Hand-over after the visit: micro servo for model aircraft and small robots

The customer builds ready-wired control modules for a large kit maker, who reopens the price every year. They want a 9 g hobby servo that takes the standard pulse signal and turns a horn to the commanded angle. Volume is 500,000 a year. It is a cheap product: they will count pieces and assembly seconds with us at each round, and a returned module costs them more than the servo.

What it must do:
- Stall torque 0.157 N m (1.6 kg cm) at 4.8 V, which is 1.07 kg at 15 mm on the horn, held for 2 s. It must hold 0.05 N m without a time limit.
- 500 degrees a second without load.
- 60 degrees each way for pulses of 1 to 2 ms every 20 ms, and 90 each way for wider ones. It should return to within 2 degrees.
- Supply 4.8 to 6 V, never more than 1 A.
- Survive being driven into its end of travel at full torque, a 16 N pushrod pull at the top of the output, and a 50 N thumb push when the horn goes on.

What it must fit:
- A panel opening of 23.5 x 12.5 mm, with two 2 mm screws 27.8 mm apart. There is 18 mm free below the panel face, 16 mm above it and 36 mm along it.
- Existing horns: 21-tooth spline, 4.8 mm across, 2 mm self-tapping screw.
- The usual three-way plug for 0.64 mm square pins at 2.54 mm, supply in the middle, on a lead of at least 130 mm.

Weight is 9 g. It sees humid air but no rain.

Our side is the usual: press shop, toolroom, plastics moulding, turning and milling, wire work, die casting, plating, circuit assembly, and catalogue suppliers for motors, sensors, bearings, fasteners and cable.

## Design

**What the opening leaves**

The 12.5 mm opening settles most of this servo. I make the body 12.4 mm wide and 23.0 long. With 1.1 mm walls, which still fill in moulding, the inside is 10.2 by 20.8 mm. The largest motor that stands in that width is about 10 mm across. I take a bought brushed motor of 9.9 mm, 8 over its flats and 12 long, giving 0.9 mN m at stall and 22,000 rpm at 4.8 V.

Torque and speed then pin the reduction from both sides. Allowing 3% for bridge and lead and 0.92 for each of four greased meshes, stall needs at least 0.157 / (0.0009 x 0.97 x 0.92^4) = 251 to 1. Speed allows at most 22,000 x 6 / 500 = 264 to 1. I aim between them.

Three meshes would save a gear, but each would need about 6.35 to 1. A last wheel with 7 x 6.35 = 44 teeth of module 0.4 is nearly 18 mm across. So there are four meshes: 9:47, 9:39, 9:31 and 7:23, which is 256 to 1. The modules grow from 0.2 through 0.25 and 0.3 to 0.4 as the load grows.

**Three shaft lines**

A shaft for each gear, all in a row, would need 5.6 + 3 x 6.0 = 23.6 mm of centres alone, more than the inside length. Instead the gears alternate between two lines 6.0 mm apart, one on a fixed axle and one on the output's own axis, with the motor 5.6 mm beyond the axle. The wheels overlap in layers with 0.2 mm between them.

I also consider laying the motor down. Beside the position sensor it doesn't fit: 12 + 9.5 = 21.5 mm. Under the sensor it would take the circuit board's place, and either way the first mesh becomes a crown gear. Upright, every mesh is a plain spur pair.

For feedback I put a bought 5 kilohm potentiometer, 9.5 mm across, directly under the output. The output gear is pressed onto its 1.4 mm D shaft of stainless steel. A sensor geared off to one side would add a mesh's play to the reading. This shaft also carries the second gear and steadies the output's lower end. Its track covers 220 degrees, more than the 184 between the stops.

**Teeth for a stall**

At stall the last mesh carries 157 N mm / 4.6 mm = 34 N. With a face of 4.0 mm I estimate about 60 MPa at the tooth roots, against 65 for acetal at yield. A 3.0 mm face would put that at 80, so 4.0 is the least, and its thin margin is open. All four gears are acetal. In nylon, the second gear's pinion would carry about 47 MPa at stall and the first's 38, while PA6 yields near 45 in room air and lower in humid air. Only the motor pinion, whose teeth carry about 1 N, is nylon, drawn at its size in room air.

Each pinion has a positive profile shift and its wheel the same shift negative, so the centres stay standard. The first mesh gets more backlash and root clearance, because the motor's seat can stray.

All gears are moulded at this volume. The three compound gears are each one piece, wheel and pinion together, with a recess under the web that keeps the gates off the thrust faces. The axle is 1.2 mm stainless wire, cut, chamfered, ground and tumbled, and pressed into the case at both ends.

**Output bearing, push and stops**

The output's 4.9 mm journal runs in a plain sleeve in the cover, 1.95 mm long. With the pushrod pulling at stall I estimate 42 N there: 42 / (4.9 x 1.95) = 4.4 MPa, and without load it turns at 86 rpm. A ball bearing would turn more freely, but it adds a bought part and a fitting step that I don't expect this load and speed to need; the sleeve's wear is to be tested.

A thumb on the horn must not reach the sensor's track. The output rests on the second gear, and that rests on a boss moulded on the deck, which stands 0.15 mm above the potentiometer's bush.

Two nubs on the output gear meet lugs in the cover 92 degrees each way, two degrees past the controller's limit. At stall that is 157 / 4.15 = 38 N on 1.2 x 0.9 mm, or 35 MPa.

**A case that opens at both ends**

Motor and potentiometer go in from below, gears from above. A case split lengthwise would need only two parts, but its seam would run through every bearing. I use three ABS mouldings: a middle case with a deck, a base cover and a top cover with mounting ears. All are straight-pull, with 0.6 degrees of draft on their main walls. Four bought 1 x 20 screws run from the base through the middle into the top, with about four diameters of full thread.

The deck locates the potentiometer bush, axle and motor boss in one moulding, each within a 0.1 mm zone. Crush ribs take up the play around motor, potentiometer and top cover.

**Board and wires**

The board, 11.2 x 9.0 x 0.8 mm, carries the controller and an H bridge for 1 A. It lies under the potentiometer at 13 degrees, low at the lead's end. That brings the lead's solder holes close to the seam and leaves height above them for the sensor wires to fold. Ribs of the middle case and posts of the base trap it, without a screw.

Three wires go to the potentiometer and two to the motor, with enough slack for the board to lie beside the case for soldering. The three 1.3 mm lead wires pass through a notch 1.05 mm deep, so the seam squeezes them by a fifth.

**Assembly and service**

On the bench the board is programmed and gets its lead, and the inner wires are soldered to motor and potentiometer. The axle is pressed into the deck. The motor, with its pinion on, goes up from below; the 2.38 mm pinion passes through the 4.04 mm hole for the motor's boss. The potentiometer follows. Then come gears one, two and three, the output gear pressed on with an anvil under the potentiometer's rivet, grease, and the top cover. The wires are soldered to the board, board and slack are folded in, and base and screws close it. Four screws open it again, but replacing the motor or sensor means unsoldering.

**Check against the brief**

- Stall torque: 0.160 N m by calculation, a margin of only 2%, so to be tested. On 6 V the controller cuts the duty to give the same.
- 1.07 kg at 15 mm for 2 s: the same sum, but cold. A winding 5 K warmer takes all of the 2%, so its heating must be worked out, then tested.
- 0.05 N m without limit: a third of stall current heats the motor by 0.217² x 7.4 ohm = 0.35 W. Temperature to be tested.
- Speed: 22,000 x 6 / 256 = 515 degrees a second before friction in the gears, a margin of 3%, so to be tested. If torque or speed falls short, the motor must be stronger: the ratio only trades one for the other.
- Travel: 60 degrees met. At 90 only two degrees are left before the stops for the sensor's own error, so that is to be tested.
- Return within 2 degrees: to be tested. A 10 microsecond dead band is 1.2 degrees. At the widest centres the last mesh's play is 0.09 mm / 4.6 mm, or 1.1 degrees. The sensor sits on the output and sees that play, so the controller corrects it, but it may make the output hunt.
- Current: met at stall, 6 V / 7.4 ohm = 0.81 A. A reversal at full speed adds the motor's own voltage, at least 0.0009 / 0.65 x 2,304 = 3.2 V, and would draw (6 + 3.2) / 7.4 = 1.2 A. So the controller first shorts the motor, which takes nothing from the supply, and reverses it only once the output turns at less than 50 degrees a second. The motor's own voltage is then at most 4.8 x 50 / 515 = 0.47 V, and the current (6 + 0.47) / 7.4 = 0.87 A: met by calculation, to be tested. The controller's program must be ready before the first boards are.
- End stops at stall: 35 MPa is close to what ABS bears, and the running rotor's blow adds to it. That must be worked out, and nubs and lugs enlarged to suit; to be tested.
- Thumb push: the deck's boss bears 50 N / 4.8 square mm = 10 MPa, about a quarter of ABS's yield. The deck's bending isn't shown and must be worked out.
- Pushrod: in the worst direction I estimate 254 to 341 MPa in a brass potentiometer shaft, which would yield near 320. So we order the potentiometer with a shaft of drawn 304 stainless steel that yields at 800 MPa or more; it may cost more. Steel is twice as stiff as brass, so it can draw at most twice the bending, 2 x 341 = 682 MPa. The shaft holds by calculation; the whole is to be tested.
- Panel: met below the face, 16.2 mm of 18, and along it, 32.4 of 36. Above, 14.1 of 16 leaves 1.9 for the horn and its screw, to be measured on existing horns. Across the opening there is only 0.05 mm a side, and the base cover's lips let it sit 0.1 off, which uses up both sides. So the lips must fit closer, and that fit is to be gauged. The ear holes are 2.0 mm, the screw's own size; a slot to each tip lets them spread.
- Horn and plug: met, to the sizes given: 21 teeth on 4.8 mm, a 1.7 mm hole for the 2 mm screw, and sockets for 0.64 mm pins at 2.54 mm. Lead: met, about 150 mm.
- Weight: 9 g nominal, but it probably holds only without the lead. Motor and potentiometer take 3.7 g, the case about 3, and gears, screws, axle and board about 1.7; lead and plug add about 1.5, which makes nearly 10 g, over the 9 asked. I see no cheap gram to save, so we ask the customer whether lead and plug count. To be weighed.
- Humid air: no seals, so rain stays excluded. The four gears are acetal, which damp air barely weakens; the wear of the first two is to be tested.
- Price: not costed. There are 20 pieces and eight wires; the assembly seconds are still to be counted.

One more point stays open, and one trade-off. With the shaft centres at their widest, the output wheel's roots reach about 65 MPa at stall, which is acetal's yield: before release the last mesh needs a wider face or closer centres. And the fine first mesh will run rougher in some servos.

design.py (build123d, millimetres) builds the pieces and their assembly, and ends with product, the parts list, where each made piece names the folder of its shop programs. Its other words: bodies: what moves as one, the first standing still; joins: how the copies of a body hold; joints: a tree, each at 0 in the pose drawn; stops: copies that meet at the end of a range; couples: gears, screws, belts and cables; cables: drawn only; order: each copy with the way it comes from, and how far; show: about six seconds of the product at work; stands: false if it is held, hung or bolted down; mounted: what a wall, door or bench holds; yearly: how many are made in a year; spec: the ratings, loads, sizes and flows of such a product; drives: what moves each axis; tools: tool points with their payload; tolerances: datums, sizes and fits that matter, by piece.

FILE: design.py
"""9 g micro servo. z runs along the output, the lead leaves at -x."""

from math import acos, cos, pi, radians, sin, tan
from typing import NamedTuple

from build123d import *


# Case
LENGTH, WIDTH, CORNER_R = 23.0, 12.4, 0.6
WALL = 1.1
DRAFT, EDGE_R = 0.6, 0.3
BASE_SEAM, TOP_SEAM, SHOULDER, TOWER_TOP = 5.3, 16.0, 22.7, 26.9
DECK_Z = TOP_SEAM - WALL
TOWER_R, TOWER_WALL, LOBE_R, LOBE_WALL = 6.0, 1.0, 3.05, 0.9
FIT, LEAD_IN = 0.1, 0.2  # play a side between case parts, and the chamfer at mouths
LIP_HEIGHT, LIP_LENGTH = 0.5, 16.0
DECK_LIP, DECK_LIP_HEIGHT, DECK_LIP_GAP = 0.7, 1.0, 6.4
LIP_RIB_PITCH, LIP_CRUSH = (14.0, 4.4), 0.05  # the ribs that centre the top cover: along its sides and across its ends
RIB, BOSS_BLEND = 1.1, 0.8
MARK_D, MARK_RING, MARK_DEPTH, MARK_X = 1.8, 0.3, 0.1, 7.2  # the ring under the base and the dimple in the shoulder

# Mounting ears, for the 9 g servo bay: opening 23.5 x 12.5, two screws of 2 mm
EAR_SPAN, EAR_WIDTH, EAR_Z, EAR_THICK = 32.4, 11.8, 16.2, 2.2
EAR_PITCH, EAR_HOLE, EAR_SLOT = 27.8, 2.0, 1.1
EAR_RIM, EAR_POCKET = 1.1, 1.0

# Case screws, thread-forming 1 x 20
SCREW_PITCH = (20.2, 9.6)
SCREW_D, SCREW_LENGTH, HEAD_D, HEAD_HEIGHT = 1.0, 20.0, 1.9, 0.83
SCREW_SEAT, SEAT_R, BOSS_R = 0.9, 1.25, 1.1
CLEARANCE_D, PILOT_D, PILOT_DEPTH = 1.1, 0.8, 5.6


PRESSURE_ANGLE = 20
THINNING, ROOT_CLEARANCE, WHEEL_ROOT = 0.05, 0.2, 0.85  # in modules
FINE_THINNING, FINE_CLEARANCE = 0.15, 0.3  # the first mesh's wheel and roots, which leave room for the motor's seat to stray


class Teeth(NamedTuple):
    module: float
    count: int
    shift: float
    tip_r: float
    root_r: float
    thinning: float = THINNING


def mesh(module, pinion, wheel, shift, pinion_d, wheel_d, wheel_thinning=THINNING, clearance=ROOT_CLEARANCE):
    """A pinion and its wheel, with their tip diameters. Their shifts cancel, so the centres stay standard."""
    reach = module * ((pinion + wheel) / 2 - clearance)
    return Teeth(module, pinion, shift, pinion_d / 2, reach - wheel_d / 2), Teeth(module, wheel, -shift, wheel_d / 2, reach - pinion_d / 2, wheel_thinning)


def centres(stage):
    return stage[0].module * (stage[0].count + stage[1].count) / 2


def ratio(stage):
    return stage[1].count / stage[0].count


# Four spur meshes, 256 : 1 in all. Each pinion's teeth run out to a land of a quarter module, and each wheel's tips reach
# its pinion's base circle. Beside each: the contact ratio as drawn, and with all play taken up
STAGE_1 = mesh(0.2, 9, 47, 0.6, 2.38, 9.62, FINE_THINNING, FINE_CLEARANCE)  # 1.40, and 1.16 with the centres 0.05 wide
STAGE_2 = mesh(0.25, 9, 39, 0.6, 2.98, 10.02)  # 1.39, and 1.12 at 0.07
STAGE_3 = mesh(0.3, 9, 31, 0.5, 3.54, 9.64)  # 1.37, and 1.15 at 0.07
STAGE_4 = mesh(0.4, 7, 23, 0.5, 3.88, 9.56)  # 1.20, and 1.03 at 0.07

# The three shaft lines
OUTPUT_X = -5.4
AXLE_X = OUTPUT_X + centres(STAGE_4)
MOTOR_X = AXLE_X + centres(STAGE_1)

# Running fits, on the diameter. Ground pins form the bores, and those of the three shaft lines stand in one mould half
BORE_PLAY, JOURNAL_PLAY = 0.04, 0.1  # the gears on their shafts, and the output in the cover
SEAT_PLAY, BUSH_PLAY = 0.04, 0.02  # where the deck locates motor and potentiometer, and in their own bushes
SEAT_BAND, LINE_ZONE = 0.04, 0.1  # what a seat's diameter may stray each way, and the zone that holds a shaft line

# Gear stack: each wheel's face, and the height of its underside
FLOAT, WHEEL_GAP, TIP_ROOM = 0.05, 0.2, 0.2  # at each of a stack's three thrust faces, between wheels, and to the wall
GEAR_1_FACE, GEAR_2_FACE, GEAR_3_FACE = 0.9, 1.0, 2.0
OUTPUT_FACE = 4.0
GEAR_1_Z = TOP_SEAM + WHEEL_GAP
GEAR_2_Z = GEAR_1_Z + GEAR_1_FACE + WHEEL_GAP
GEAR_3_Z = GEAR_2_Z + GEAR_2_FACE + WHEEL_GAP
OUTPUT_Z = GEAR_3_Z + GEAR_3_FACE + WHEEL_GAP
WHEEL_TOP = OUTPUT_Z + OUTPUT_FACE
SOCKET_Z = WHEEL_TOP + WHEEL_GAP
GEAR_HUB_R, GEAR_RIM, RECESS = 1.8, 1.0, 0.25  # the gates lie in a recess of that share of the face, off the thrust faces
PINION_Z, PINION_HEIGHT, PINION_PRESS = 16.0, 2.0, 0.02  # pressed over the shaft's knurl
AXLE_D, AXLE_Z, AXLE_LENGTH, AXLE_CHAMFER = 1.2, 13.6, 12.4, 0.15
AXLE_BOSS_D, AXLE_PRESS = 2.4, 0.02  # it is pressed into the deck, and its top into a socket in the cover
THRUST_R, THRUST_GAP = 2.2, 110  # the deck's boss under gear 2, open by this angle where gear 1 passes

# Output gear. The spline is the 9 g servo's: 21 teeth, 4.8 across, with a 2 mm horn screw
OUTPUT_TOP = 30.3
JOURNAL_D, SLEEVE_D = 4.9, 6.9  # it runs in a sleeve that hangs from the tower's roof, over 1.95 of length
SPLINE_D, SPLINE_ROOT_D, SPLINE_TEETH, SPLINE_END_R = 4.8, 4.35, 21, 0.5
HORN_HOLE_D, HORN_HOLE_DEPTH, HORN_R = 1.7, 4.8, 15
TRAVEL, LIMIT, COMMANDED = 92, 90, 60  # degrees each way: to the stops, the controller's limit, and with pulses of 1 to 2 ms
SPEED = 500  # degrees a second, without load
LUG_FROM, LUG_TO = 24, 52  # the angles from +x
NUB_ANGLE, NUB_R = 28, 4.75  # at stall a nub bears on its lug with 38 N, 35 MPa

# Motor, 9.9 across and 8 over the flats
MOTOR_D, MOTOR_FLATS, CAN_LENGTH, CAP_LENGTH = 9.9, 8.0, 10.9, 1.1
MOTOR_SHAFT_D, MOTOR_BOSS_D, MOTOR_BOSS_HEIGHT = 1.0, 4.0, 0.9
REAR_BOSS_D, MOTOR_BORE_D, TAB_Y, TAB_LENGTH = 2.5, 7.0, 3.2, 1.2
MOTOR_END = DECK_Z - CAN_LENGTH - CAP_LENGTH
TAB_Z = MOTOR_END - 0.7
KNURL_D, KNURL_TEETH = 1.08, 8  # on the shaft's end, under the pinion
PARTITION_Z, BACKING_D = 10.0, 4.8
GRIP, CRUSH = 3.0, 0.1  # the ribs that seat motor and potentiometer: their length, and what each crest gives

# Potentiometer, with a D shaft
POT_D, POT_HEIGHT, POT_BUSH_D, POT_BUSH_HEIGHT = 9.5, 3.2, 2.0, 2.2
POT_Z = DECK_Z - POT_HEIGHT
POT_SLOT, POT_SLOT_DEPTH = 1.2, 0.5
POT_SHAFT_D, POT_FLAT, POT_FLAT_Z, POT_SHAFT_TOP = 1.4, 0.4, 21.5, 24.1  # the flat from the axis, and its start
POT_PRESS, SHAFT_ROOM = 0.04, 0.4  # the output gear's bore is this tight on the round and at the flat, and this far clear of the flat's step
POT_RIBS, POT_ANGLE = (90, 180, 255, 285), 220  # where ribs grip it, and its track's length
POT_TAGS, POT_TAG_LENGTH = [(2.8, -2.0), (3.4, 0), (2.8, 2.0)], 0.9

# Control board, tilted under the potentiometer, and its wire holes
BOARD_LENGTH, BOARD_WIDTH, BOARD_THICK, BOARD_R = 11.2, 9.0, 0.8, 0.8
BOARD_X, BOARD_Z, BOARD_TILT = -3.55, 6.75, 13
BOARD_AT = Location((BOARD_X, 0, BOARD_Z), (0, -BOARD_TILT, 0))
LEDGE_XS, LEDGE = (-8.8, -0.6), 0.55  # the ribs that trap its long edges
HOLE_ROW, HOLE_PITCH = 4.55, 1.35
LEAD_PADS = [(-HOLE_ROW, HOLE_PITCH), (-HOLE_ROW, 0), (-HOLE_ROW, -HOLE_PITCH)]  # ground, supply, signal
POT_PADS = [(HOLE_ROW, -HOLE_PITCH), (HOLE_ROW, 0), (HOLE_ROW, HOLE_PITCH)]  # supply, wiper, ground
MOTOR_PADS = [(HOLE_ROW, 3.3), (HOLE_ROW, -3.3)]
PAD_HOLE = 0.6

# Lead and its plug: the three-way servo plug, sockets for 0.64 square pins at 2.54
LEAD_D, MOTOR_WIRE_D, POT_WIRE_D = 1.3, 0.6, 0.5
FOLD_X, FOLD_R, FOLD_RISE = -8.4, 1.55, 35  # where the potentiometer's wires turn back, and the angle at which they rise off the board
RUN_X, RUN_HEIGHT = -2.2, 2.1  # from there along the board they lie this high, over its controller
NOTCH_DEPTH = 1.05  # the seam squeezes the lead by a fifth
LEAD_Z = BASE_SEAM - NOTCH_DEPTH / 2
PLUG_LENGTH, PLUG_WIDTH, PLUG_THICK, PLUG_PITCH = 14.0, 7.9, 2.6, 2.54
CONTACT_LENGTH, CONTACT_SIZE, PIN_SIZE, PLUG_NOSE = 11.0, 1.6, 0.64, 0.8
PLUG_X = -60
PLUG_AT = Location((PLUG_X, PLUG_LENGTH / 2, PLUG_THICK / 2), (0, 0, -90))

UP = (Align.CENTER, Align.CENTER, Align.MIN)
DOWN = (Align.CENTER, Align.CENTER, Align.MAX)


def level(z):
    return Plane.XY.offset(z)


def screw_places():
    return GridLocations(*SCREW_PITCH, 2, 2)


def outline(inset=0.0):
    """The case in plan at a seam."""
    with BuildSketch(mode=Mode.PRIVATE) as plan:
        RectangleRounded(LENGTH - 2 * inset, WIDTH - 2 * inset, max(CORNER_R - inset, 0.2))
    return plan.sketch


def room(inset=0.0):
    """The room inside the walls and the four screw bosses."""
    with BuildSketch(mode=Mode.PRIVATE) as plan:
        Rectangle(LENGTH - 2 * (WALL + inset), WIDTH - 2 * (WALL + inset))
        with screw_places():
            Circle(BOSS_R + inset, mode=Mode.SUBTRACT)
        fillet(plan.vertices(), BOSS_BLEND)
    return plan.sketch


def tower(inset=0.0):
    """The tower over the output gear, with its lobe over the axle."""
    with BuildSketch(mode=Mode.PRIVATE) as plan:
        with Locations((OUTPUT_X, 0)):
            Circle(TOWER_R - inset)
        with Locations((AXLE_X, 0)):
            Circle(LOBE_R - inset * LOBE_WALL / TOWER_WALL)
        fillet([v for v in plan.vertices() if abs(v.Y) > 0.1], EDGE_R)
    return plan.sketch


def drafted(plan, z_from, z_to, edge_r=0.0):
    """A plan extruded from z_from to z_to, narrowing by the mould's draft, its far edge rounded."""
    with BuildPart(mode=Mode.PRIVATE) as prism:
        with BuildSketch(level(z_from)):
            add(plan)
        extrude(amount=z_to - z_from)
        draft(prism.faces().filter_by(lambda f: abs(f.normal_at().Z) < 0.1), level(z_from), DRAFT if z_to > z_from else -DRAFT)
        if edge_r:
            fillet(prism.edges().group_by(Axis.Z)[-1 if z_to > z_from else 0], edge_r)
    return prism.part


def head_recesses():
    """Open to the corners, round the screw heads."""
    with BuildSketch(mode=Mode.PRIVATE) as plan:
        with GridLocations(SCREW_PITCH[0] + SEAT_R, SCREW_PITCH[1] + SEAT_R, 2, 2):
            RectangleRounded(3 * SEAT_R, 3 * SEAT_R, SEAT_R)
    return plan.sketch


def lead_notch():
    with BuildSketch(mode=Mode.PRIVATE) as section:
        with Locations((0, BASE_SEAM)):
            RectangleRounded(3 * LEAD_D + 2 * FIT, 2 * NOTCH_DEPTH, NOTCH_DEPTH / 2)
    return section.sketch


def ear_pockets():
    """Two under each ear, inside its rim and the wall round its hole."""
    with BuildSketch(mode=Mode.PRIVATE) as plan:
        Rectangle(EAR_SPAN - 2 * EAR_RIM, EAR_WIDTH - 2 * EAR_RIM)
        Rectangle(LENGTH + 0.4, WIDTH, mode=Mode.SUBTRACT)
        Rectangle(EAR_SPAN, EAR_SLOT + 2 * EAR_RIM, mode=Mode.SUBTRACT)
        with GridLocations(EAR_PITCH, 0, 2, 1):
            Circle(EAR_HOLE / 2 + EAR_RIM, mode=Mode.SUBTRACT)
        fillet(plan.vertices(), EDGE_R)
    return plan.sketch


def sector(inner, outer, start, end):
    with BuildSketch(mode=Mode.PRIVATE) as plan:
        with BuildLine():
            near = CenterArc((0, 0), inner, start, end - start)
            far = CenterArc((0, 0), outer, start, end - start)
            Line(near @ 0, far @ 0)
            Line(near @ 1, far @ 1)
        make_face()
    return plan.sketch


def motor_plan():
    with BuildSketch(mode=Mode.PRIVATE) as plan:
        Circle(MOTOR_D / 2)
        Rectangle(MOTOR_FLATS, 2 * MOTOR_D, mode=Mode.INTERSECT)
    return plan.sketch


def shaft_flat(press=0.0):
    """The D section of the potentiometer shaft, or of a bore that grips it by press."""
    with BuildSketch(mode=Mode.PRIVATE) as plan:
        Circle((POT_SHAFT_D - press) / 2)
        with Locations((POT_FLAT - press, 0)):
            Rectangle(1, 2, align=(Align.MIN, Align.CENTER), mode=Mode.SUBTRACT)
    return plan.sketch


def polar(r, angle):
    return r * cos(angle), r * sin(angle)


def gear_plan(teeth):
    """Involute teeth. A pinion has a tooth on +x and round roots; a wheel has a gap there, and its teeth flare into parabolic roots."""
    alpha, pitch = radians(PRESSURE_ANGLE), 2 * pi / teeth.count
    base, root, tip = teeth.module * teeth.count / 2 * cos(alpha), teeth.root_r, teeth.tip_r
    at_base = (pi / 2 + 2 * teeth.shift * tan(alpha) - teeth.thinning) / teeth.count + tan(alpha) - alpha
    is_pinion = teeth.shift > 0
    foot = base if is_pinion else max(base, root + WHEEL_ROOT * teeth.module)
    radii = [foot + (tip - foot) * (k / 4) ** 1.5 for k in range(5)]
    flank = [(r, at_base - tan(acos(base / r)) + acos(base / r)) for r in radii]
    with BuildSketch(mode=Mode.PRIVATE) as plan:
        with BuildLine():
            for n in range(teeth.count):
                middle = pitch * (n if is_pinion else n + 0.5)
                rising = [polar(r, middle - half) for r, half in flank]
                falling = [polar(r, middle + half) for r, half in reversed(flank)]
                Spline(*rising)
                RadiusArc(rising[-1], falling[0], -tip)
                Spline(*falling)
                root_curve = ThreePointArc if is_pinion else Spline
                root_curve(falling[-1], polar(root, middle + pitch / 2), polar(foot, middle + pitch - flank[0][1]))
        make_face()
    return plan.sketch


def lead_in(d, at, way=1):
    """The chamfer at a hole's mouth, as a cone to take away. way: 1 if the hole runs up from there."""
    with BuildPart(mode=Mode.PRIVATE) as cone:
        with Locations(Plane(at, z_dir=(0, 0, way))):
            Cone(d / 2 + LEAD_IN, d / 2 - LEAD_IN / 2, 1.5 * LEAD_IN, align=UP)
    return cone.part


def crush_rib(length=GRIP, crush=CRUSH):
    """A sharp rib that hangs from z = 0, ramped at its end. Its crest stands past x = 0, the face that it grips."""
    with BuildPart(mode=Mode.PRIVATE) as rib:
        with BuildSketch():
            Polygon((-crush, 0), (0.6, -0.4), (0.6, 0.4), align=None)
        extrude(amount=-length)
        with BuildSketch(Plane.XZ):
            Polygon((-crush, -length), (0.4, -length), (-crush, 8 * crush - length), align=None)
        extrude(amount=1, both=True, mode=Mode.SUBTRACT)
    return rib.part


def ledges(z_from, z_to):
    """Four drafted ribs from the side walls to just inside the board's edges."""
    y_in, y_out = BOARD_WIDTH / 2 - LEDGE, WIDTH / 2 - 0.75 * WALL
    with BuildSketch(mode=Mode.PRIVATE) as plan:
        Rectangle(RIB + 0.15, y_out - y_in)
    rib = drafted(plan.sketch, z_from, z_to)
    with BuildPart(mode=Mode.PRIVATE) as ribs:
        with Locations(*[(x, side * (y_in + y_out) / 2) for x in LEDGE_XS for side in (-1, 1)]):
            add(rib)
    return ribs.part


def make_base_cover():
    """Origin: the middle of its underside."""
    with BuildPart() as base:
        add(drafted(outline(), BASE_SEAM, 0, EDGE_R))
        add(drafted(room(), BASE_SEAM, WALL, EDGE_R), mode=Mode.SUBTRACT)
        # The screw heads lie in open recesses at the corners, backed by pads inside
        with BuildSketch(level(WALL / 2)):
            with screw_places():
                Circle(SEAT_R + RIB)
            add(outline(WALL / 2), mode=Mode.INTERSECT)
        extrude(amount=SCREW_SEAT + WALL / 2)
        with BuildSketch():
            add(head_recesses())
        extrude(amount=SCREW_SEAT, mode=Mode.SUBTRACT)
        with screw_places():
            Cylinder(CLEARANCE_D / 2, BASE_SEAM, align=UP, mode=Mode.SUBTRACT)
        # Lips on the long walls enter the middle case
        with BuildSketch(level(BASE_SEAM)):
            with GridLocations(0, WIDTH - 1.5 * WALL - FIT, 1, 2):
                Rectangle(LIP_LENGTH, WALL / 2 - FIT)
        extrude(amount=LIP_HEIGHT)
        chamfer(base.edges().filter_by(Axis.X).group_by(Axis.Z)[-1].filter_by(lambda e: abs(e.center().Y) > WIDTH / 2 - 0.75 * WALL), LEAD_IN)
        # A ring stands just under the motor's end cap, so that the motor can't leave its seat
        with BuildSketch(level(WALL)):
            with Locations((MOTOR_X, 0)):
                Circle(BACKING_D / 2)
                Circle(REAR_BOSS_D / 2 + FIT, mode=Mode.SUBTRACT)
        extrude(amount=MOTOR_END - 2 * FIT - WALL)
        # Posts under the board's edges
        with BuildPart():
            add(ledges(WALL, 2 * BASE_SEAM))
            split(bisect_by=Plane(BOARD_AT).offset(-FIT), keep=Keep.BOTTOM)
            with BuildSketch(level(BASE_SEAM)):
                Rectangle(LENGTH, WIDTH)
                add(room(FIT), mode=Mode.SUBTRACT)
            extrude(amount=BASE_SEAM, mode=Mode.SUBTRACT)
        # The notch that grips the lead
        with BuildSketch(Plane.YZ.offset(-LENGTH / 2)):
            add(lead_notch())
        extrude(amount=1.2 * WALL, mode=Mode.SUBTRACT)
        # The ring round the gate
        with BuildSketch():
            Circle(MARK_D / 2)
            Circle(MARK_D / 2 - MARK_RING, mode=Mode.SUBTRACT)
        extrude(amount=MARK_DEPTH, mode=Mode.SUBTRACT)
    return base.part


def make_middle_case():
    """Origin: on the base's underside, like the other case parts'."""
    with BuildPart() as case:
        add(drafted(outline(), BASE_SEAM, TOP_SEAM))
        add(drafted(room(), BASE_SEAM, DECK_Z, EDGE_R), mode=Mode.SUBTRACT)
        # Rebates for the base's lips
        with BuildSketch(level(BASE_SEAM)):
            Rectangle(LIP_LENGTH + 2 * FIT, WIDTH - WALL)
        extrude(amount=LIP_HEIGHT + 2 * FIT, mode=Mode.SUBTRACT)
        # The partition between motor and potentiometer, and the axle's boss
        with BuildSketch(mode=Mode.PRIVATE) as partition:
            with Locations((MOTOR_X - MOTOR_FLATS / 2 - 0.15 - WALL / 2, 0)):
                Rectangle(WALL + 0.1, WIDTH - WALL)
        add(drafted(partition.sketch, DECK_Z, PARTITION_Z))
        with Locations((AXLE_X, 0, AXLE_Z - RIB)):
            Cylinder(AXLE_BOSS_D / 2, DECK_Z - AXLE_Z + RIB, align=UP)
        with Locations((AXLE_X, 0, TOP_SEAM)):
            Cylinder(AXLE_BOSS_D / 2, GEAR_1_Z - FLOAT - TOP_SEAM, align=UP)
        # Crush ribs grip the motor on its flats and its round sides
        with Locations((MOTOR_X, 0, DECK_Z)):
            with PolarLocations(MOTOR_D / 2, 2, start_angle=90):
                add(crush_rib())
            with GridLocations(0, MOTOR_FLATS / 2, 1, 2), PolarLocations(MOTOR_FLATS / 2, 2):
                add(crush_rib())
        # Four ribs grip the potentiometer, and a key in its slot clocks it
        with Locations(*[Pos(OUTPUT_X, 0, DECK_Z) * Rot(Z=angle) * Pos(POT_D / 2, 0) for angle in POT_RIBS]):
            add(crush_rib())
        with Locations((OUTPUT_X, -POT_D / 2, DECK_Z)):
            Box(POT_SLOT - 2 * FIT, 2 * (POT_SLOT_DEPTH - FIT), GRIP, align=DOWN)
        # A boss on a thicker part of the deck carries gear 2, so a push on the output spares the potentiometer
        with BuildSketch(level(TOP_SEAM)):
            add(room(FIT + DECK_LIP / 2))
            with Locations((AXLE_X, 0)):
                Circle(STAGE_1[1].tip_r + TIP_ROOM, mode=Mode.SUBTRACT)
            with Locations((AXLE_X - DECK_LIP_GAP / 2, 0)):
                Rectangle(LENGTH, WIDTH, align=(Align.MIN, Align.CENTER), mode=Mode.SUBTRACT)
            with Locations((OUTPUT_X, 0)):
                Rectangle(THRUST_R, 0.75 * POT_BUSH_D, align=(Align.MIN, Align.CENTER), mode=Mode.SUBTRACT)
        extrude(amount=LIP_HEIGHT)
        with BuildSketch(level(TOP_SEAM)):
            with Locations((OUTPUT_X, 0)):
                add(sector(POT_BUSH_D / 2, THRUST_R, THRUST_GAP / 2, 360 - THRUST_GAP / 2))
        extrude(amount=GEAR_2_Z - FLOAT - TOP_SEAM)
        # Ribs over the board's edges, stepped to hold it sideways
        with BuildPart():
            add(ledges(DECK_Z, BASE_SEAM))
            split(bisect_by=Plane(BOARD_AT).offset(BOARD_THICK / 4), keep=Keep.TOP)
            with BuildSketch(Plane(BOARD_AT)):
                Rectangle(2 * BOARD_LENGTH, BOARD_WIDTH + 2 * FIT)
            extrude(amount=BOARD_THICK + FIT, mode=Mode.SUBTRACT)
        # A lip on the deck enters the top cover; gear 1 runs in its gap
        with BuildSketch(level(TOP_SEAM)):
            add(room(FIT))
            add(room(FIT + DECK_LIP), mode=Mode.SUBTRACT)
            with Locations((AXLE_X, 0)):
                Rectangle(DECK_LIP_GAP, WIDTH, mode=Mode.SUBTRACT)
        extrude(amount=DECK_LIP_HEIGHT)
        # Eight crush ribs on the lip centre the cover, so that the output's bore stands over the potentiometer's bush
        lip_rib = Pos(0, 0, TOP_SEAM) * Rot(Y=180) * crush_rib(DECK_LIP_HEIGHT, LIP_CRUSH)
        with GridLocations(LIP_RIB_PITCH[0], 0, 2, 1), PolarLocations(WIDTH / 2 - WALL, 2, start_angle=90):
            add(lip_rib)
        with GridLocations(0, LIP_RIB_PITCH[1], 1, 2), PolarLocations(LENGTH / 2 - WALL, 2):
            add(lip_rib)
        # The deck locates the potentiometer's bush, the motor's boss and the axle
        for x, d in ((OUTPUT_X, POT_BUSH_D + SEAT_PLAY), (MOTOR_X, MOTOR_BOSS_D + SEAT_PLAY)):
            with Locations((x, 0, DECK_Z)):
                Cylinder(d / 2, GEAR_2_Z - DECK_Z, align=UP, mode=Mode.SUBTRACT)
            add(lead_in(d, (x, 0, DECK_Z)), mode=Mode.SUBTRACT)
        with Locations((AXLE_X, 0, AXLE_Z)):
            Cylinder((AXLE_D - AXLE_PRESS) / 2, GEAR_1_Z - AXLE_Z, align=UP, mode=Mode.SUBTRACT)
        add(lead_in(AXLE_D - AXLE_PRESS, (AXLE_X, 0, GEAR_1_Z - FLOAT), -1), mode=Mode.SUBTRACT)
        with Locations((0, 0, BASE_SEAM)):
            with screw_places():
                Cone(CLEARANCE_D / 2 + 0.1, CLEARANCE_D / 2, TOP_SEAM - BASE_SEAM, align=UP, mode=Mode.SUBTRACT)
    return case.part


def make_top_cover():
    """Origin: on the base's underside, like the other case parts'."""
    roof, tower_roof = SHOULDER - WALL, TOWER_TOP - WALL
    with BuildPart() as cover:
        add(drafted(outline(), TOP_SEAM, SHOULDER, EDGE_R))
        add(drafted(tower(), roof, TOWER_TOP, EDGE_R))
        # Ears, with rounded upper edges, slotted holes and two pockets under each
        with BuildSketch(mode=Mode.PRIVATE) as ears:
            RectangleRounded(EAR_SPAN, EAR_WIDTH, CORNER_R)
        add(drafted(ears.sketch, EAR_Z, EAR_Z + EAR_THICK, EDGE_R))
        with BuildSketch(level(EAR_Z)):
            with PolarLocations(EAR_PITCH / 2, 2):
                Circle(EAR_HOLE / 2)
                Rectangle(EAR_SPAN - EAR_PITCH, EAR_SLOT, align=(Align.MIN, Align.CENTER))
        extrude(amount=EAR_THICK, mode=Mode.SUBTRACT)
        with BuildSketch(level(EAR_Z)):
            add(ear_pockets())
        extrude(amount=EAR_POCKET, mode=Mode.SUBTRACT)
        # The gear room
        add(drafted(room(), TOP_SEAM, roof, EDGE_R), mode=Mode.SUBTRACT)
        add(drafted(tower(TOWER_WALL), roof - 2 * EDGE_R, tower_roof, EDGE_R), mode=Mode.SUBTRACT)
        # The walls are eased where the tips of gear 2 pass
        eased, height = STAGE_2[1].tip_r + TIP_ROOM, GEAR_3_Z + WHEEL_GAP - TOP_SEAM
        with Locations((OUTPUT_X, 0, TOP_SEAM)):
            Cone(eased + height * tan(radians(DRAFT)), eased, height, align=UP, mode=Mode.SUBTRACT)
        # The output's bearing: a sleeve down to its wheel, whose end takes a pull on the horn
        sleeve_end = WHEEL_TOP + FLOAT
        with Locations((OUTPUT_X, 0, sleeve_end)):
            Cylinder(SLEEVE_D / 2, tower_roof - sleeve_end, align=UP)
        # From the sleeve to the wall, the lugs that the output gear's nubs meet
        with BuildSketch(level(WHEEL_TOP + FIT)):
            with Locations((OUTPUT_X, 0)):
                for start, end in ((LUG_FROM, LUG_TO), (-LUG_TO, -LUG_FROM)):
                    add(sector(JOURNAL_D / 2, TOWER_R - TOWER_WALL / 2, start, end))
        extrude(amount=tower_roof - WHEEL_TOP - FIT)
        with Locations((OUTPUT_X, 0, sleeve_end)):
            Cylinder((JOURNAL_D + JOURNAL_PLAY) / 2, TOWER_TOP - sleeve_end, align=UP, mode=Mode.SUBTRACT)
        add(lead_in(JOURNAL_D + JOURNAL_PLAY, (OUTPUT_X, 0, sleeve_end)), mode=Mode.SUBTRACT)
        # The axle's socket
        with Locations((AXLE_X, 0, SOCKET_Z)):
            Cylinder(AXLE_BOSS_D / 2 + 0.1, tower_roof - SOCKET_Z, align=UP)
            Cylinder((AXLE_D - AXLE_PRESS) / 2, AXLE_Z + AXLE_LENGTH + 2 * FIT - SOCKET_Z, align=UP, mode=Mode.SUBTRACT)
        add(lead_in(AXLE_D - AXLE_PRESS, (AXLE_X, 0, SOCKET_Z)), mode=Mode.SUBTRACT)
        # Pilot holes for the case screws
        with Locations((0, 0, TOP_SEAM)):
            with screw_places():
                Cylinder(PILOT_D / 2, PILOT_DEPTH, align=UP, mode=Mode.SUBTRACT)
                Cone(CLEARANCE_D / 2, PILOT_D / 2, 1.5 * LEAD_IN, align=UP, mode=Mode.SUBTRACT)
        # The dimple in the shoulder, over the motor
        with Locations((MARK_X, 0, SHOULDER)):
            Cylinder(MARK_D / 2, MARK_DEPTH, align=DOWN, mode=Mode.SUBTRACT)
    return cover.part


def make_motor_pinion():
    with BuildPart() as pinion:
        with BuildSketch():
            add(gear_plan(STAGE_1[0]))
            Circle((MOTOR_SHAFT_D - PINION_PRESS) / 2, mode=Mode.SUBTRACT)
        extrude(amount=PINION_HEIGHT)
        chamfer(pinion.edges().group_by(Axis.Z)[0].sort_by(SortBy.LENGTH)[-1], 0.08)
    return pinion.part


def web_recess(wheel, depth):
    """The ring that is cored out of a wheel's underside, between hub and rim"""
    with BuildPart(mode=Mode.PRIVATE) as ring:
        with BuildSketch():
            Circle(wheel.root_r - GEAR_RIM)
            Circle(GEAR_HUB_R, mode=Mode.SUBTRACT)
        extrude(amount=depth)
        fillet(ring.edges().group_by(Axis.Z)[-1], min(0.9 * depth, EDGE_R))
    return ring.part


def compound_gear(wheel, pinion, face, height, shaft_d):
    """A wheel with a pinion on top, free on its shaft. Origin: under the wheel."""
    with BuildPart() as gear:
        with BuildSketch():
            add(gear_plan(wheel))
        extrude(amount=face)
        with BuildSketch(level(face)):
            add(gear_plan(pinion))
        extrude(amount=height - face)
        add(web_recess(wheel, RECESS * face), mode=Mode.SUBTRACT)
        Cylinder((shaft_d + BORE_PLAY) / 2, height, align=UP, mode=Mode.SUBTRACT)
        add(lead_in(shaft_d + BORE_PLAY, (0, 0, 0)), mode=Mode.SUBTRACT)
    return gear.part


def make_first_gear():
    return compound_gear(STAGE_1[1], STAGE_2[0], GEAR_1_FACE, GEAR_3_Z - FLOAT - GEAR_1_Z, AXLE_D)


def make_second_gear():
    return compound_gear(STAGE_2[1], STAGE_3[0], GEAR_2_FACE, OUTPUT_Z - FLOAT - GEAR_2_Z, POT_SHAFT_D)


def make_third_gear():
    return compound_gear(STAGE_3[1], STAGE_4[0], GEAR_3_FACE, SOCKET_Z - FLOAT - GEAR_3_Z, AXLE_D)


def make_output_gear():
    """Origin: under the wheel."""
    journal_top, top = TOWER_TOP - OUTPUT_Z, OUTPUT_TOP - OUTPUT_Z
    with BuildPart() as gear:
        with BuildSketch():
            add(gear_plan(STAGE_4[1]))
        extrude(amount=OUTPUT_FACE)
        add(web_recess(STAGE_4[1], OUTPUT_FACE / 2), mode=Mode.SUBTRACT)
        # The journal, and two stop nubs that pass outside the cover's sleeve
        with Locations((0, 0, OUTPUT_FACE)):
            Cylinder(JOURNAL_D / 2, journal_top - OUTPUT_FACE, align=UP)
        fillet(gear.edges().filter_by(GeomType.CIRCLE).filter_by(lambda e: abs(e.radius - JOURNAL_D / 2) < 0.01).sort_by(Axis.Z)[0], LEAD_IN)
        face = LUG_TO + TRAVEL
        with BuildSketch(level(OUTPUT_FACE)):
            add(sector(SLEEVE_D / 2 + FIT, NUB_R, face, face + NUB_ANGLE))
            add(sector(SLEEVE_D / 2 + FIT, NUB_R, -face - NUB_ANGLE, -face))
        extrude(amount=TOWER_TOP - WALL - FIT - WHEEL_TOP)
        # Spline, its end rounded as a lead-in for the horn
        with BuildPart():
            with BuildSketch(level(journal_top)):
                step = 2 * pi / SPLINE_TEETH
                corners = ((SPLINE_ROOT_D, -0.42), (SPLINE_D, -0.12), (SPLINE_D, 0.12), (SPLINE_ROOT_D, 0.42))
                Polygon(*[polar(d / 2, step * (n + part)) for n in range(SPLINE_TEETH) for d, part in corners], align=None)
            extrude(amount=top - journal_top)
            with BuildSketch(Plane.XZ):
                with Locations((SPLINE_D / 2 + FIT / 2 - SPLINE_END_R, top - SPLINE_END_R)):
                    Rectangle(1, 1, align=Align.MIN)
                    Circle(SPLINE_END_R, mode=Mode.SUBTRACT)
            revolve(axis=Axis.Z, mode=Mode.SUBTRACT)
        with Locations((0, 0, top)):
            Cylinder(HORN_HOLE_D / 2, HORN_HOLE_DEPTH, align=DOWN, mode=Mode.SUBTRACT)
        add(lead_in(HORN_HOLE_D, (0, 0, top), -1), mode=Mode.SUBTRACT)
        # A press fit on the potentiometer shaft: round at the mouth, where the shaft is bent most, then keyed on its flat.
        # The bore's floor stops on the shaft's end, which leaves gear 2 its float
        Cylinder((POT_SHAFT_D - POT_PRESS) / 2, POT_FLAT_Z + SHAFT_ROOM - OUTPUT_Z, align=UP, mode=Mode.SUBTRACT)
        with BuildSketch():
            add(shaft_flat(POT_PRESS))
        extrude(amount=POT_SHAFT_TOP - OUTPUT_Z, mode=Mode.SUBTRACT)
        add(lead_in(POT_SHAFT_D - POT_PRESS, (0, 0, 0)), mode=Mode.SUBTRACT)
    return gear.part


def make_axle():
    with BuildPart() as axle:
        Cylinder(AXLE_D / 2, AXLE_LENGTH, align=UP)
        chamfer(axle.edges().filter_by(GeomType.CIRCLE), AXLE_CHAMFER)
    return axle.part


def make_motor_can():
    """Bought: the can with its magnets and front bush. Origin: the front face."""
    with BuildPart() as can:
        with BuildSketch():
            add(motor_plan())
        extrude(amount=-CAN_LENGTH)
        fillet(can.edges().group_by(Axis.Z)[-1], 0.4)
        Cylinder(MOTOR_BOSS_D / 2, MOTOR_BOSS_HEIGHT, align=UP)
        with Locations((0, 0, -0.8)):
            Cylinder(MOTOR_BORE_D / 2, CAN_LENGTH, align=DOWN, mode=Mode.SUBTRACT)
        Cylinder((MOTOR_SHAFT_D + BUSH_PLAY) / 2, 2, mode=Mode.SUBTRACT)
        # Dents that hold the magnets
        for angle in (-120, -60, 60, 120):
            with Locations(Rot(0, 0, angle) * Pos(MOTOR_D / 2, 0, -1.5)):
                Box(0.6, 0.9, 0.9, mode=Mode.SUBTRACT)
    return can.part


def make_motor_end_cap():
    """Bought: the end cap with the rear bush and two solder tabs. Origin: where it meets the can."""
    # The tabs are tinned brass, drawn as one with the cap
    with BuildPart() as cap:
        with BuildSketch():
            add(motor_plan())
        extrude(amount=-CAP_LENGTH)
        Cylinder(MOTOR_BORE_D / 2, 0.8, align=UP)
        with Locations((0, 0, -CAP_LENGTH)):
            Cylinder(REAR_BOSS_D / 2, 0.6, align=DOWN)
            with GridLocations(0, 2 * TAB_Y, 1, 2):
                Box(1.2, 0.2, TAB_LENGTH, align=DOWN)
        Cylinder((MOTOR_SHAFT_D + BUSH_PLAY) / 2, 4, mode=Mode.SUBTRACT)
    return cap.part


def make_motor_rotor():
    """Bought: shaft with a knurled end, three-pole armature and commutator. Origin: the can's front face."""
    tip = PINION_Z + PINION_HEIGHT
    with BuildPart() as rotor:
        with Locations((0, 0, tip - DECK_Z)):
            Cylinder(MOTOR_SHAFT_D / 2, tip - MOTOR_END + 0.5, align=DOWN)
        with BuildSketch(level(tip - LEAD_IN - DECK_Z)):
            with PolarLocations(KNURL_D / 2 - 0.1, KNURL_TEETH):
                RegularPolygon(0.1, 4)
        extrude(amount=2 * LEAD_IN - PINION_HEIGHT)
        with Locations((0, 0, -0.85)):
            Cylinder(1.0, CAN_LENGTH - 1.7, align=DOWN)
        with BuildSketch(level(-1.8)):
            Circle(1.3)
            with PolarLocations(0, 3):
                add(sector(2.7, 3.3, -50, 50))
                Rectangle(2.8, 2.0, align=(Align.MIN, Align.CENTER))
        extrude(amount=-6)
    return rotor.part


def make_potentiometer_body():
    """Bought: housing with the carbon track, bush and three solder tags. Origin: its underside."""
    # Bush and tags are brass, drawn as one with the housing
    with BuildPart() as body:
        Cylinder(POT_D / 2, POT_HEIGHT, align=UP)
        chamfer(body.edges().group_by(Axis.Z)[-1], LEAD_IN)
        Cylinder(POT_BUSH_D / 2, POT_HEIGHT + POT_BUSH_HEIGHT, align=UP)
        Cylinder((POT_SHAFT_D + BUSH_PLAY) / 2, GEAR_2_Z - POT_Z, align=UP, mode=Mode.SUBTRACT)
        with Locations((0, -POT_D / 2)):
            Box(POT_SLOT, 2 * POT_SLOT_DEPTH, POT_HEIGHT, align=UP, mode=Mode.SUBTRACT)
        with Locations((0, 0, 1.0)):
            Cylinder(3.6, POT_HEIGHT - 1.8, align=UP, mode=Mode.SUBTRACT)
        with Locations(*POT_TAGS):
            Box(1.0, 0.25, POT_TAG_LENGTH, align=DOWN)
    return body.part


def make_potentiometer_shaft():
    """Bought: stainless steel shaft with its wiper disc and riveted retainer. Origin: the housing's underside."""
    with BuildPart() as shaft:
        Cylinder(POT_SHAFT_D / 2, POT_FLAT_Z - POT_Z, align=UP)
        with BuildSketch(level(POT_FLAT_Z - POT_Z)):
            add(shaft_flat())
        extrude(amount=POT_SHAFT_TOP - POT_FLAT_Z)
        chamfer(shaft.edges().group_by(Axis.Z)[-1], 0.1)
        # Its wiper springs further than the gears float, so the track takes no push from the horn
        with Locations((0, 0, 1.2)):
            Cylinder(3.2, 0.6, align=UP)
        Cylinder(1.2, 0.25, align=DOWN)
    return shaft.part


def make_control_board():
    with BuildPart() as board:
        with BuildSketch():
            RectangleRounded(BOARD_LENGTH, BOARD_WIDTH, BOARD_R)
            with Locations(*LEAD_PADS, *POT_PADS, *MOTOR_PADS):
                Circle(PAD_HOLE / 2, mode=Mode.SUBTRACT)
        extrude(amount=BOARD_THICK)
    return board.part


def make_case_screw():
    """Bought: pan head with a cross recess. Origin: under the head."""
    with BuildPart() as screw:
        with BuildSketch(Plane.XZ):
            with BuildLine():
                Polyline((HEAD_D / 2, 0.4), (HEAD_D / 2, 0), (SCREW_D / 2, 0), (SCREW_D / 2, 0.8 - SCREW_LENGTH), (0.1, -SCREW_LENGTH), (0, -SCREW_LENGTH), (0, HEAD_HEIGHT), (0.5, HEAD_HEIGHT))
                RadiusArc((0.5, HEAD_HEIGHT), (HEAD_D / 2, 0.4), 0.45)
            make_face()
        revolve(axis=Axis.Z)
        for turn in (0, 90):
            with BuildSketch(Plane.XZ.rotated((0, 0, turn))):
                Polygon((-0.2, 0.3), (0.2, 0.3), (0.6, 0.9), (-0.6, 0.9), align=None)
            extrude(amount=0.12, both=True, mode=Mode.SUBTRACT)
    return screw.part


def make_plug_housing():
    """Bought. Origin: the middle of the end where the wires enter; it plugs on along +x."""
    with BuildPart() as plug:
        Box(PLUG_LENGTH, PLUG_WIDTH, PLUG_THICK, align=(Align.MIN, Align.CENTER, Align.CENTER))
        chamfer(plug.edges().filter_by(Axis.X).group_by(Axis.Z)[0], 0.5)  # these two bevels key it
        with BuildSketch(Plane.YZ):
            with GridLocations(PLUG_PITCH, 0, 3, 1):
                Rectangle(CONTACT_SIZE, CONTACT_SIZE)
        extrude(amount=PLUG_LENGTH - PLUG_NOSE, mode=Mode.SUBTRACT)
        with GridLocations(0, PLUG_PITCH, 1, 3):
            Box(2 * PLUG_LENGTH, 1.0, 1.0, mode=Mode.SUBTRACT)
            with Locations((9, 0, 0)):
                Box(2.5, 1.2, PLUG_THICK, align=UP, mode=Mode.SUBTRACT)
    return plug.part


def make_plug_contact():
    """Bought: crimp socket with its latch. Origin: the wire's end."""
    with BuildPart() as contact:
        with BuildSketch(Plane.YZ):
            Rectangle(CONTACT_SIZE, CONTACT_SIZE)
        extrude(amount=CONTACT_LENGTH)
        with BuildSketch(Plane.YZ.offset(CONTACT_LENGTH)):
            Rectangle(PIN_SIZE, PIN_SIZE)
        extrude(amount=-6, mode=Mode.SUBTRACT)
        with BuildSketch(Plane.XZ):
            Polygon((5.6, 0.7), (7.6, 0.7), (5.6, 1.15), align=None)
        extrude(amount=0.5, both=True)
    return contact.part


def unit(*v):
    return list(Vector(*v).normalized())


def on_board(pad, height):
    return list((BOARD_AT * Pos(*pad, height)).position)


BOARD_DOWN = list(-Plane(BOARD_AT).z_dir)
CONTACT_X = PLUG_LENGTH - PLUG_NOSE - CONTACT_LENGTH

# The lead, 150 long: its middle wire's place, its heading in plan, and its twist
RIBBON = [
    ((WALL - LENGTH / 2, 0, LEAD_Z), 180, 0),
    ((-0.5 - LENGTH / 2, 0, LEAD_Z), 180, 0),
    ((-17.5, -0.1, 5.5), 175, 0),
    ((-23.7, 1.9, 5.5), 151, 15),
    ((-28.4, 5.4, 5.5), 138, 42),
    ((-33.6, 11.6, 5.5), 126, 80),
    ((-38.8, 19.8, 5.5), 120, 122),
    ((-45.4, 31.8, 5.5), 119, 140),
    ((-54, 47, 5.5), 119, 140),
    ((-61, 58, 4.5), 133, 110),
    ((-68, 60, 3.5), 200, 90),
    ((-72.5, 52.5, 2.5), 275, 90),
    ((-65, 32, 1.8), 290, 140),
    ((PLUG_X, 15, PLUG_THICK / 2), 270, 180),
]


def lead_wire(pad, side, colour):
    """One wire of the ribbon, from its pad to its socket. side: 1 brown, 0 red, -1 yellow."""
    way = [("case", on_board(pad, -LEAD_D / 2), unit(-1, 0, -0.3))]
    for at, heading, twist in RIBBON:
        place = Pos(at) * Rot(Z=heading) * Rot(X=-twist) * Pos(0, -side * LEAD_D, 0)
        way.append(("case", list(place.position), list(Plane(place).x_dir)))
    way += [("case", list((PLUG_AT * Pos(x, side * PLUG_PITCH, 0)).position), [0, -1, 0]) for x in (0, CONTACT_X)]
    return {"d": LEAD_D, "finish": colour, "through": way}


def pot_wire(tag, pad):
    """21 long: from its tag to the lead's end of the case, round a fold, and back over the board to its pad."""
    y, z = tag[1], POT_Z - 0.55
    fold = Pos(FOLD_X, y, z - FOLD_R)
    turns = [fold * Rot(Y=-angle) * Pos(0, 0, FOLD_R) for angle in (0, 90, 180, 180 + BOARD_TILT + FOLD_RISE)]
    return {"d": POT_WIRE_D, "finish": "red plastic", "through": [
        ("case", (OUTPUT_X + tag[0] - 0.5, y, z), [-1, 0, 0]),
        *[("case", list(place.position), list(-Plane(place).x_dir)) for place in turns],
        *[("case", on_board(at, BOARD_THICK + RUN_HEIGHT), list(Plane(BOARD_AT).x_dir)) for at in ((RUN_X, y), (pad[0] - RUN_HEIGHT, pad[1]))],
        ("case", on_board(pad, BOARD_THICK), BOARD_DOWN)]}


def motor_wire(pad, side, colour, *way):
    """From its pad down into the base, along way, and to the motor's tab on that side."""
    tab = [((x, side * TAB_Y, TAB_Z), (1, 0, 0)) for x in (MOTOR_X - 2, MOTOR_X - 0.6)]
    return {"d": MOTOR_WIRE_D, "finish": colour, "through": [("case", on_board(pad, 0), BOARD_DOWN), *[("case", at, unit(*heading)) for at, heading in (*way, *tab)]]}

# The motor wires' slack lies in two loops in the base; with the fold in the other three, it lets the board lie beside the case
RED_WAY = [((1.2, 3.3, 5.2), (0, 0, -1)), ((-1.3, 3.1, 2.7), (-1, -0.1, 0)), ((-5, 2.9, 2.5), (-1, 0, 0)), ((-8, 0, 2.4), (0, -1, 0)), ((-5, -3, TAB_Z), (1, 0, 0))]
WHITE_WAY = [((1.2, -3.3, 5.8), (0, 0, -1)), ((-1.2, -3, 3.5), (-1, 0.15, 0)), ((-3.8, -0.3, 3.1), (0, 1, -0.15)), ((-1.2, 2, 2.5), (1, 0.1, -0.1))]

if __name__ == "__main__":
    screw, contact = make_case_screw(), make_plug_contact()
    assembly = Compound(children=[
        Location() * make_middle_case(),  # Middle case-1
        Location() * make_base_cover(),  # Base cover-1
        Location() * make_top_cover(),  # Top cover-1
        *[place * Location((0, 0, SCREW_SEAT), (180, 0, 0)) * screw for place in screw_places().locations],  # Case screw
        Location((MOTOR_X, 0, DECK_Z)) * make_motor_can(),  # Motor can-1
        Location((MOTOR_X, 0, DECK_Z - CAN_LENGTH)) * make_motor_end_cap(),  # Motor end cap-1
        Location((MOTOR_X, 0, DECK_Z)) * make_motor_rotor(),  # Motor rotor-1
        Location((MOTOR_X, 0, PINION_Z)) * make_motor_pinion(),  # Motor pinion-1
        Location((AXLE_X, 0, AXLE_Z)) * make_axle(),  # Axle-1
        Location((AXLE_X, 0, GEAR_1_Z), (0, 0, 180)) * make_first_gear(),  # First gear-1
        Location((OUTPUT_X, 0, GEAR_2_Z)) * make_second_gear(),  # Second gear-1
        Location((AXLE_X, 0, GEAR_3_Z), (0, 0, 180)) * make_third_gear(),  # Third gear-1
        Location((OUTPUT_X, 0, OUTPUT_Z)) * make_output_gear(),  # Output gear-1
        Location((OUTPUT_X, 0, POT_Z)) * make_potentiometer_body(),  # Potentiometer body-1
        Location((OUTPUT_X, 0, POT_Z)) * make_potentiometer_shaft(),  # Potentiometer shaft-1
        BOARD_AT * make_control_board(),  # Control board-1
        PLUG_AT * make_plug_housing(),  # Plug housing-1
        *[PLUG_AT * Pos(CONTACT_X, side * PLUG_PITCH, 0) * contact for side in (-1, 0, 1)],  # Plug contact
    ])

BLUE, WHITE = "#0028e6 clear plastic", "white plastic"
MOTOR = "brushed DC motor 1012, 4.8 V, 0.65 A and 0.9 mN m at stall, 22000 rpm, knurled shaft 1"
POT = f"servo potentiometer 5 kohm, {POT_ANGLE} degrees, D shaft {POT_SHAFT_D} of drawn stainless steel 304, yield at least 800 MPa"
PLUG = "servo plug, 3 crimp sockets at 2.54 mm, 3 A"
Z = [0, 0, 1]
SEAT = {"size": [-SEAT_BAND, SEAT_BAND]}
LINE = {"position": LINE_ZONE}
SEAM_FACE = [0, (WIDTH - WALL) / 2, TOP_SEAM]
DECK_SEATS = [[x, 0, DECK_Z + WALL / 2] for x in (AXLE_X, OUTPUT_X, MOTOR_X)]
SOCKET, SLEEVE = [AXLE_X, 0, SOCKET_Z + WALL / 2], [OUTPUT_X, 0, TOWER_TOP - WALL]

product = {
    "name": "9 g micro servo",
    "yearly": 500000,
    "pieces": {
        "Middle case": {"folder": "middle_case", "material": "ABS", "finish": BLUE},
        "Base cover": {"folder": "base_cover", "material": "ABS", "finish": BLUE},
        "Top cover": {"folder": "top_cover", "material": "ABS", "finish": BLUE},
        # All gears are unfilled, and greased: nylon for the motor pinion, sized as it is in room air, and acetal (yield 65 MPa) for the other four.
        # At stall the last mesh carries 34 N: with notch and rim counted, 56 MPa at the pinion's roots and 61 at the wheel's.
        # The pinions of gears 2 and 1 have 47 and 38, counted the same way. The lasting load is a third of that
        "Motor pinion": {"folder": "motor_pinion", "material": "PA6", "finish": WHITE},
        "First gear": {"folder": "first_gear", "material": "acetal (POM)", "finish": WHITE},
        "Second gear": {"folder": "second_gear", "material": "acetal (POM)", "finish": WHITE},
        "Third gear": {"folder": "third_gear", "material": "acetal (POM)", "finish": WHITE},
        "Output gear": {"folder": "output_gear", "material": "acetal (POM)", "finish": WHITE},
        "Axle": {"folder": "axle", "material": "stainless steel 304", "finish": "stainless steel"},
        "Control board": {"folder": "control_board", "material": "FR4", "finish": "green plastic"},
        "Case screw": {"bought": "TAPPING 1x20", "finish": "nickel"},
        "Motor can": {"bought": MOTOR, "material": "steel", "finish": "nickel", "grams": 1.8},
        "Motor end cap": {"bought": MOTOR, "material": "PA6", "finish": "black plastic", "grams": 0.2},
        "Motor rotor": {"bought": MOTOR, "material": "steel", "finish": "steel", "grams": 0.9},
        "Potentiometer body": {"bought": POT, "material": "bakelite", "finish": "dark grey plastic", "grams": 0.55},
        "Potentiometer shaft": {"bought": POT, "material": "stainless steel 304", "finish": "stainless steel", "grams": 0.25},
        "Plug housing": {"bought": PLUG, "material": "PA6", "finish": "black plastic", "grams": 0.2},
        "Plug contact": {"bought": PLUG, "material": "phosphor bronze", "finish": "gold", "grams": 0.06},
    },
    "bodies": {
        "case": ["Middle case-1"],
        "output": ["Output gear-1", "Potentiometer shaft-1"],
        "third gear": ["Third gear-1"],
        "second gear": ["Second gear-1"],
        "first gear": ["First gear-1"],
        "rotor": ["Motor rotor-1", "Motor pinion-1"],
    },
    "joins": [
        ["Motor can-1", "Middle case-1", "press"],
        ["Potentiometer body-1", "Middle case-1", "press"],
        ["Motor pinion-1", "Motor rotor-1", "press"],
        ["Axle-1", "Middle case-1", "press"],
        ["Axle-1", "Top cover-1", "press"],
        ["Output gear-1", "Potentiometer shaft-1", "press"],
        ["Top cover-1", "Middle case-1", "press"],
    ],
    # The shaft lines are held to each other, and their seats to size
    "tolerances": {
        "Middle case": {"datums": [SEAM_FACE, *DECK_SEATS[:2]], "features": [{"at": at, **SEAT, **LINE} for at in DECK_SEATS]},
        "Top cover": {"datums": [SEAM_FACE, SOCKET, SLEEVE], "features": [{"at": SOCKET, **SEAT, **LINE}, {"at": SLEEVE, **LINE}]},
        "Output gear": {"features": [{"at": [0, 0, POT_FLAT_Z - OUTPUT_Z], **SEAT}]},
    },
    "joints": [
        {"name": "output", "type": "hinge", "on": "case", "moves": "output", "at": [OUTPUT_X, 0, TOWER_TOP], "axis": Z, "range": [-TRAVEL, TRAVEL]},
        {"name": "third gear", "type": "hinge", "on": "case", "moves": "third gear", "at": [AXLE_X, 0, GEAR_3_Z], "axis": Z},
        # Gear 2 idles on the potentiometer's shaft, which turns with the output; its angle is counted from the case
        {"name": "second gear", "type": "hinge", "on": "case", "moves": "second gear", "at": [OUTPUT_X, 0, GEAR_2_Z], "axis": Z},
        {"name": "first gear", "type": "hinge", "on": "case", "moves": "first gear", "at": [AXLE_X, 0, GEAR_1_Z], "axis": Z},
        {"name": "rotor", "type": "hinge", "on": "case", "moves": "rotor", "at": [MOTOR_X, 0, DECK_Z], "axis": Z},
    ],
    "stops": [{"joint": "output", "at": end, "between": ["Output gear-1", "Top cover-1"]} for end in (-TRAVEL, TRAVEL)],
    "couples": [
        {"follows": "third gear", "drive": "output", "ratio": -ratio(STAGE_4), "between": ["Third gear-1", "Output gear-1"]},
        {"follows": "second gear", "drive": "third gear", "ratio": -ratio(STAGE_3), "between": ["Second gear-1", "Third gear-1"]},
        {"follows": "first gear", "drive": "second gear", "ratio": -ratio(STAGE_2), "between": ["First gear-1", "Second gear-1"]},
        {"follows": "rotor", "drive": "first gear", "ratio": -ratio(STAGE_1), "between": ["Motor pinion-1", "First gear-1"]},
    ],
    # At 4.8 V: 0.9 mN m x 0.97 (bridge and lead) x 256 x 0.92 for each of four greased stages is 0.160 N m at stall;
    # on a higher supply the controller cuts the duty to give the same. A third of that can be held for good (0.35 W in the motor).
    # 22000 rpm / 256 gives 60 degrees in 0.12 s without load, and 350 degrees a second at the rated torque.
    "drives": [{"joint": "output", "by": ["Motor can-1", "Motor rotor-1"], "rated": 0.05, "peak": 0.157, "speed": SPEED, "brake": False}],
    # Servos are rated at stall: 1.6 kg cm is 1.07 kg at the horn's hole, held for 2 s; 0.34 kg can hang there for good.
    # The user's horn isn't drawn
    "tools": [{"on": "Output gear-1", "at": [OUTPUT_X - HORN_R, 0, OUTPUT_TOP], "payload_kg": 1.07}],
    # Supply: one rail, 4.8 to 6 V and 0.65 A at stall (pulses of 0.8 A at 6 V, and of up to 0.87 A in a reversal), from the receiver through the plug and the red and brown wires (28 AWG, 1.4 A).
    # The board drops it by a diode to 4.1 to 5.3 V, 5 mA, for its controller and the potentiometer.
    # Motor: the board's H bridge (1 A), by a red and a white wire; before a reversal it shorts the motor until the output turns below 50 degrees a second. Potentiometer: the controller's analogue input, by three red wires.
    # Command: the yellow wire to the controller's comparator, a pulse of 2 to 6 V every 20 ms; 1 to 2 ms turn it 60 degrees each way, 0.75 to 2.25 ms 90.
    # There is no brake and no stop button: the motor stops with the pulses or the supply.
    "cables": [
        lead_wire(LEAD_PADS[0], 1, "brown plastic"),
        lead_wire(LEAD_PADS[1], 0, "red plastic"),
        lead_wire(LEAD_PADS[2], -1, "yellow plastic"),
        *[pot_wire(tag, pad) for tag, pad in zip(POT_TAGS, POT_PADS)],
        motor_wire(MOTOR_PADS[0], -1, "red plastic", *RED_WAY),
        motor_wire(MOTOR_PADS[1], 1, "white plastic", *WHITE_WAY),
    ],
    # Beforehand, on the bench: the board is programmed and gets its lead and plug, and the five inner wires are soldered to the tags
    # of motor and potentiometer. The output gear is pressed onto the shaft's end with an anvil under the potentiometer's rivet, and teeth, shafts and journal
    # are greased. The wires' free ends, about 15 past the rim, are soldered to the board beside the case, which is then folded in
    "order": [
        {"put": ["Middle case-1"]},
        {"put": ["Axle-1"], "from": Z, "travel": 6},
        {"group": "motor", "steps": [
            {"put": ["Motor can-1", "Motor end cap-1", "Motor rotor-1"]},
            {"put": ["Motor pinion-1"], "from": Z, "travel": 4}]},
        {"put": ["@motor"], "from": [0, 0, -1], "travel": 15},
        {"put": ["Potentiometer body-1", "Potentiometer shaft-1"], "from": [0, 0, -1], "travel": 21},
        {"put": ["First gear-1"], "from": Z, "travel": 12},
        {"put": ["Second gear-1"], "from": Z, "travel": 11},
        {"put": ["Third gear-1"], "from": Z, "travel": 9},
        {"put": ["Output gear-1"], "from": Z, "travel": 7},
        {"put": ["Top cover-1"], "from": Z, "travel": 16},
        {"put": ["Control board-1"], "from": [0, 0, -1], "travel": 10},
        {"put": ["Base cover-1"], "from": [0, 0, -1], "travel": 8},
        {"put": [f"Case screw-{n}" for n in (1, 2, 3, 4)], "from": [0, 0, -1], "travel": 22},
        {"put": ["Plug housing-1", "Plug contact-1", "Plug contact-2", "Plug contact-3"], "from": Z, "travel": 5},
    ],
    "show": [
        {"move": {"output": COMMANDED}, "seconds": 1.0},
        {"move": {"output": -COMMANDED}, "seconds": 1.5},
        {"move": {"output": LIMIT}, "seconds": 1.5},
        {"move": {"output": -LIMIT}, "seconds": 1.5},
        {"move": {"output": 0}, "seconds": 1.0},
    ],
    "stands": False,
    "mounted": ["Top cover-1"],
    "spec": {
        "grams": 9, "size": [None, None, OUTPUT_TOP], "volts": 4.8, "watts": 3.1,
        "loads": [
            {"joint": "output", "newton_metres": 0.157},
            {"on": "Output gear-1", "newtons": 16, "way": [0, 1, 0], "at": [OUTPUT_X, 0, OUTPUT_TOP]},  # a pushrod at stall, 10 from the axis
            {"on": "Output gear-1", "newtons": 50, "way": [0, 0, -1], "at": [OUTPUT_X, 0, OUTPUT_TOP]},  # a thumb that presses the horn on
        ],
        "work": [{"drive": "rotor", "by": "motor", "out": "output", "travel": 2 * COMMANDED, "newtons": 157, "rated": 0.9}],
    },
}
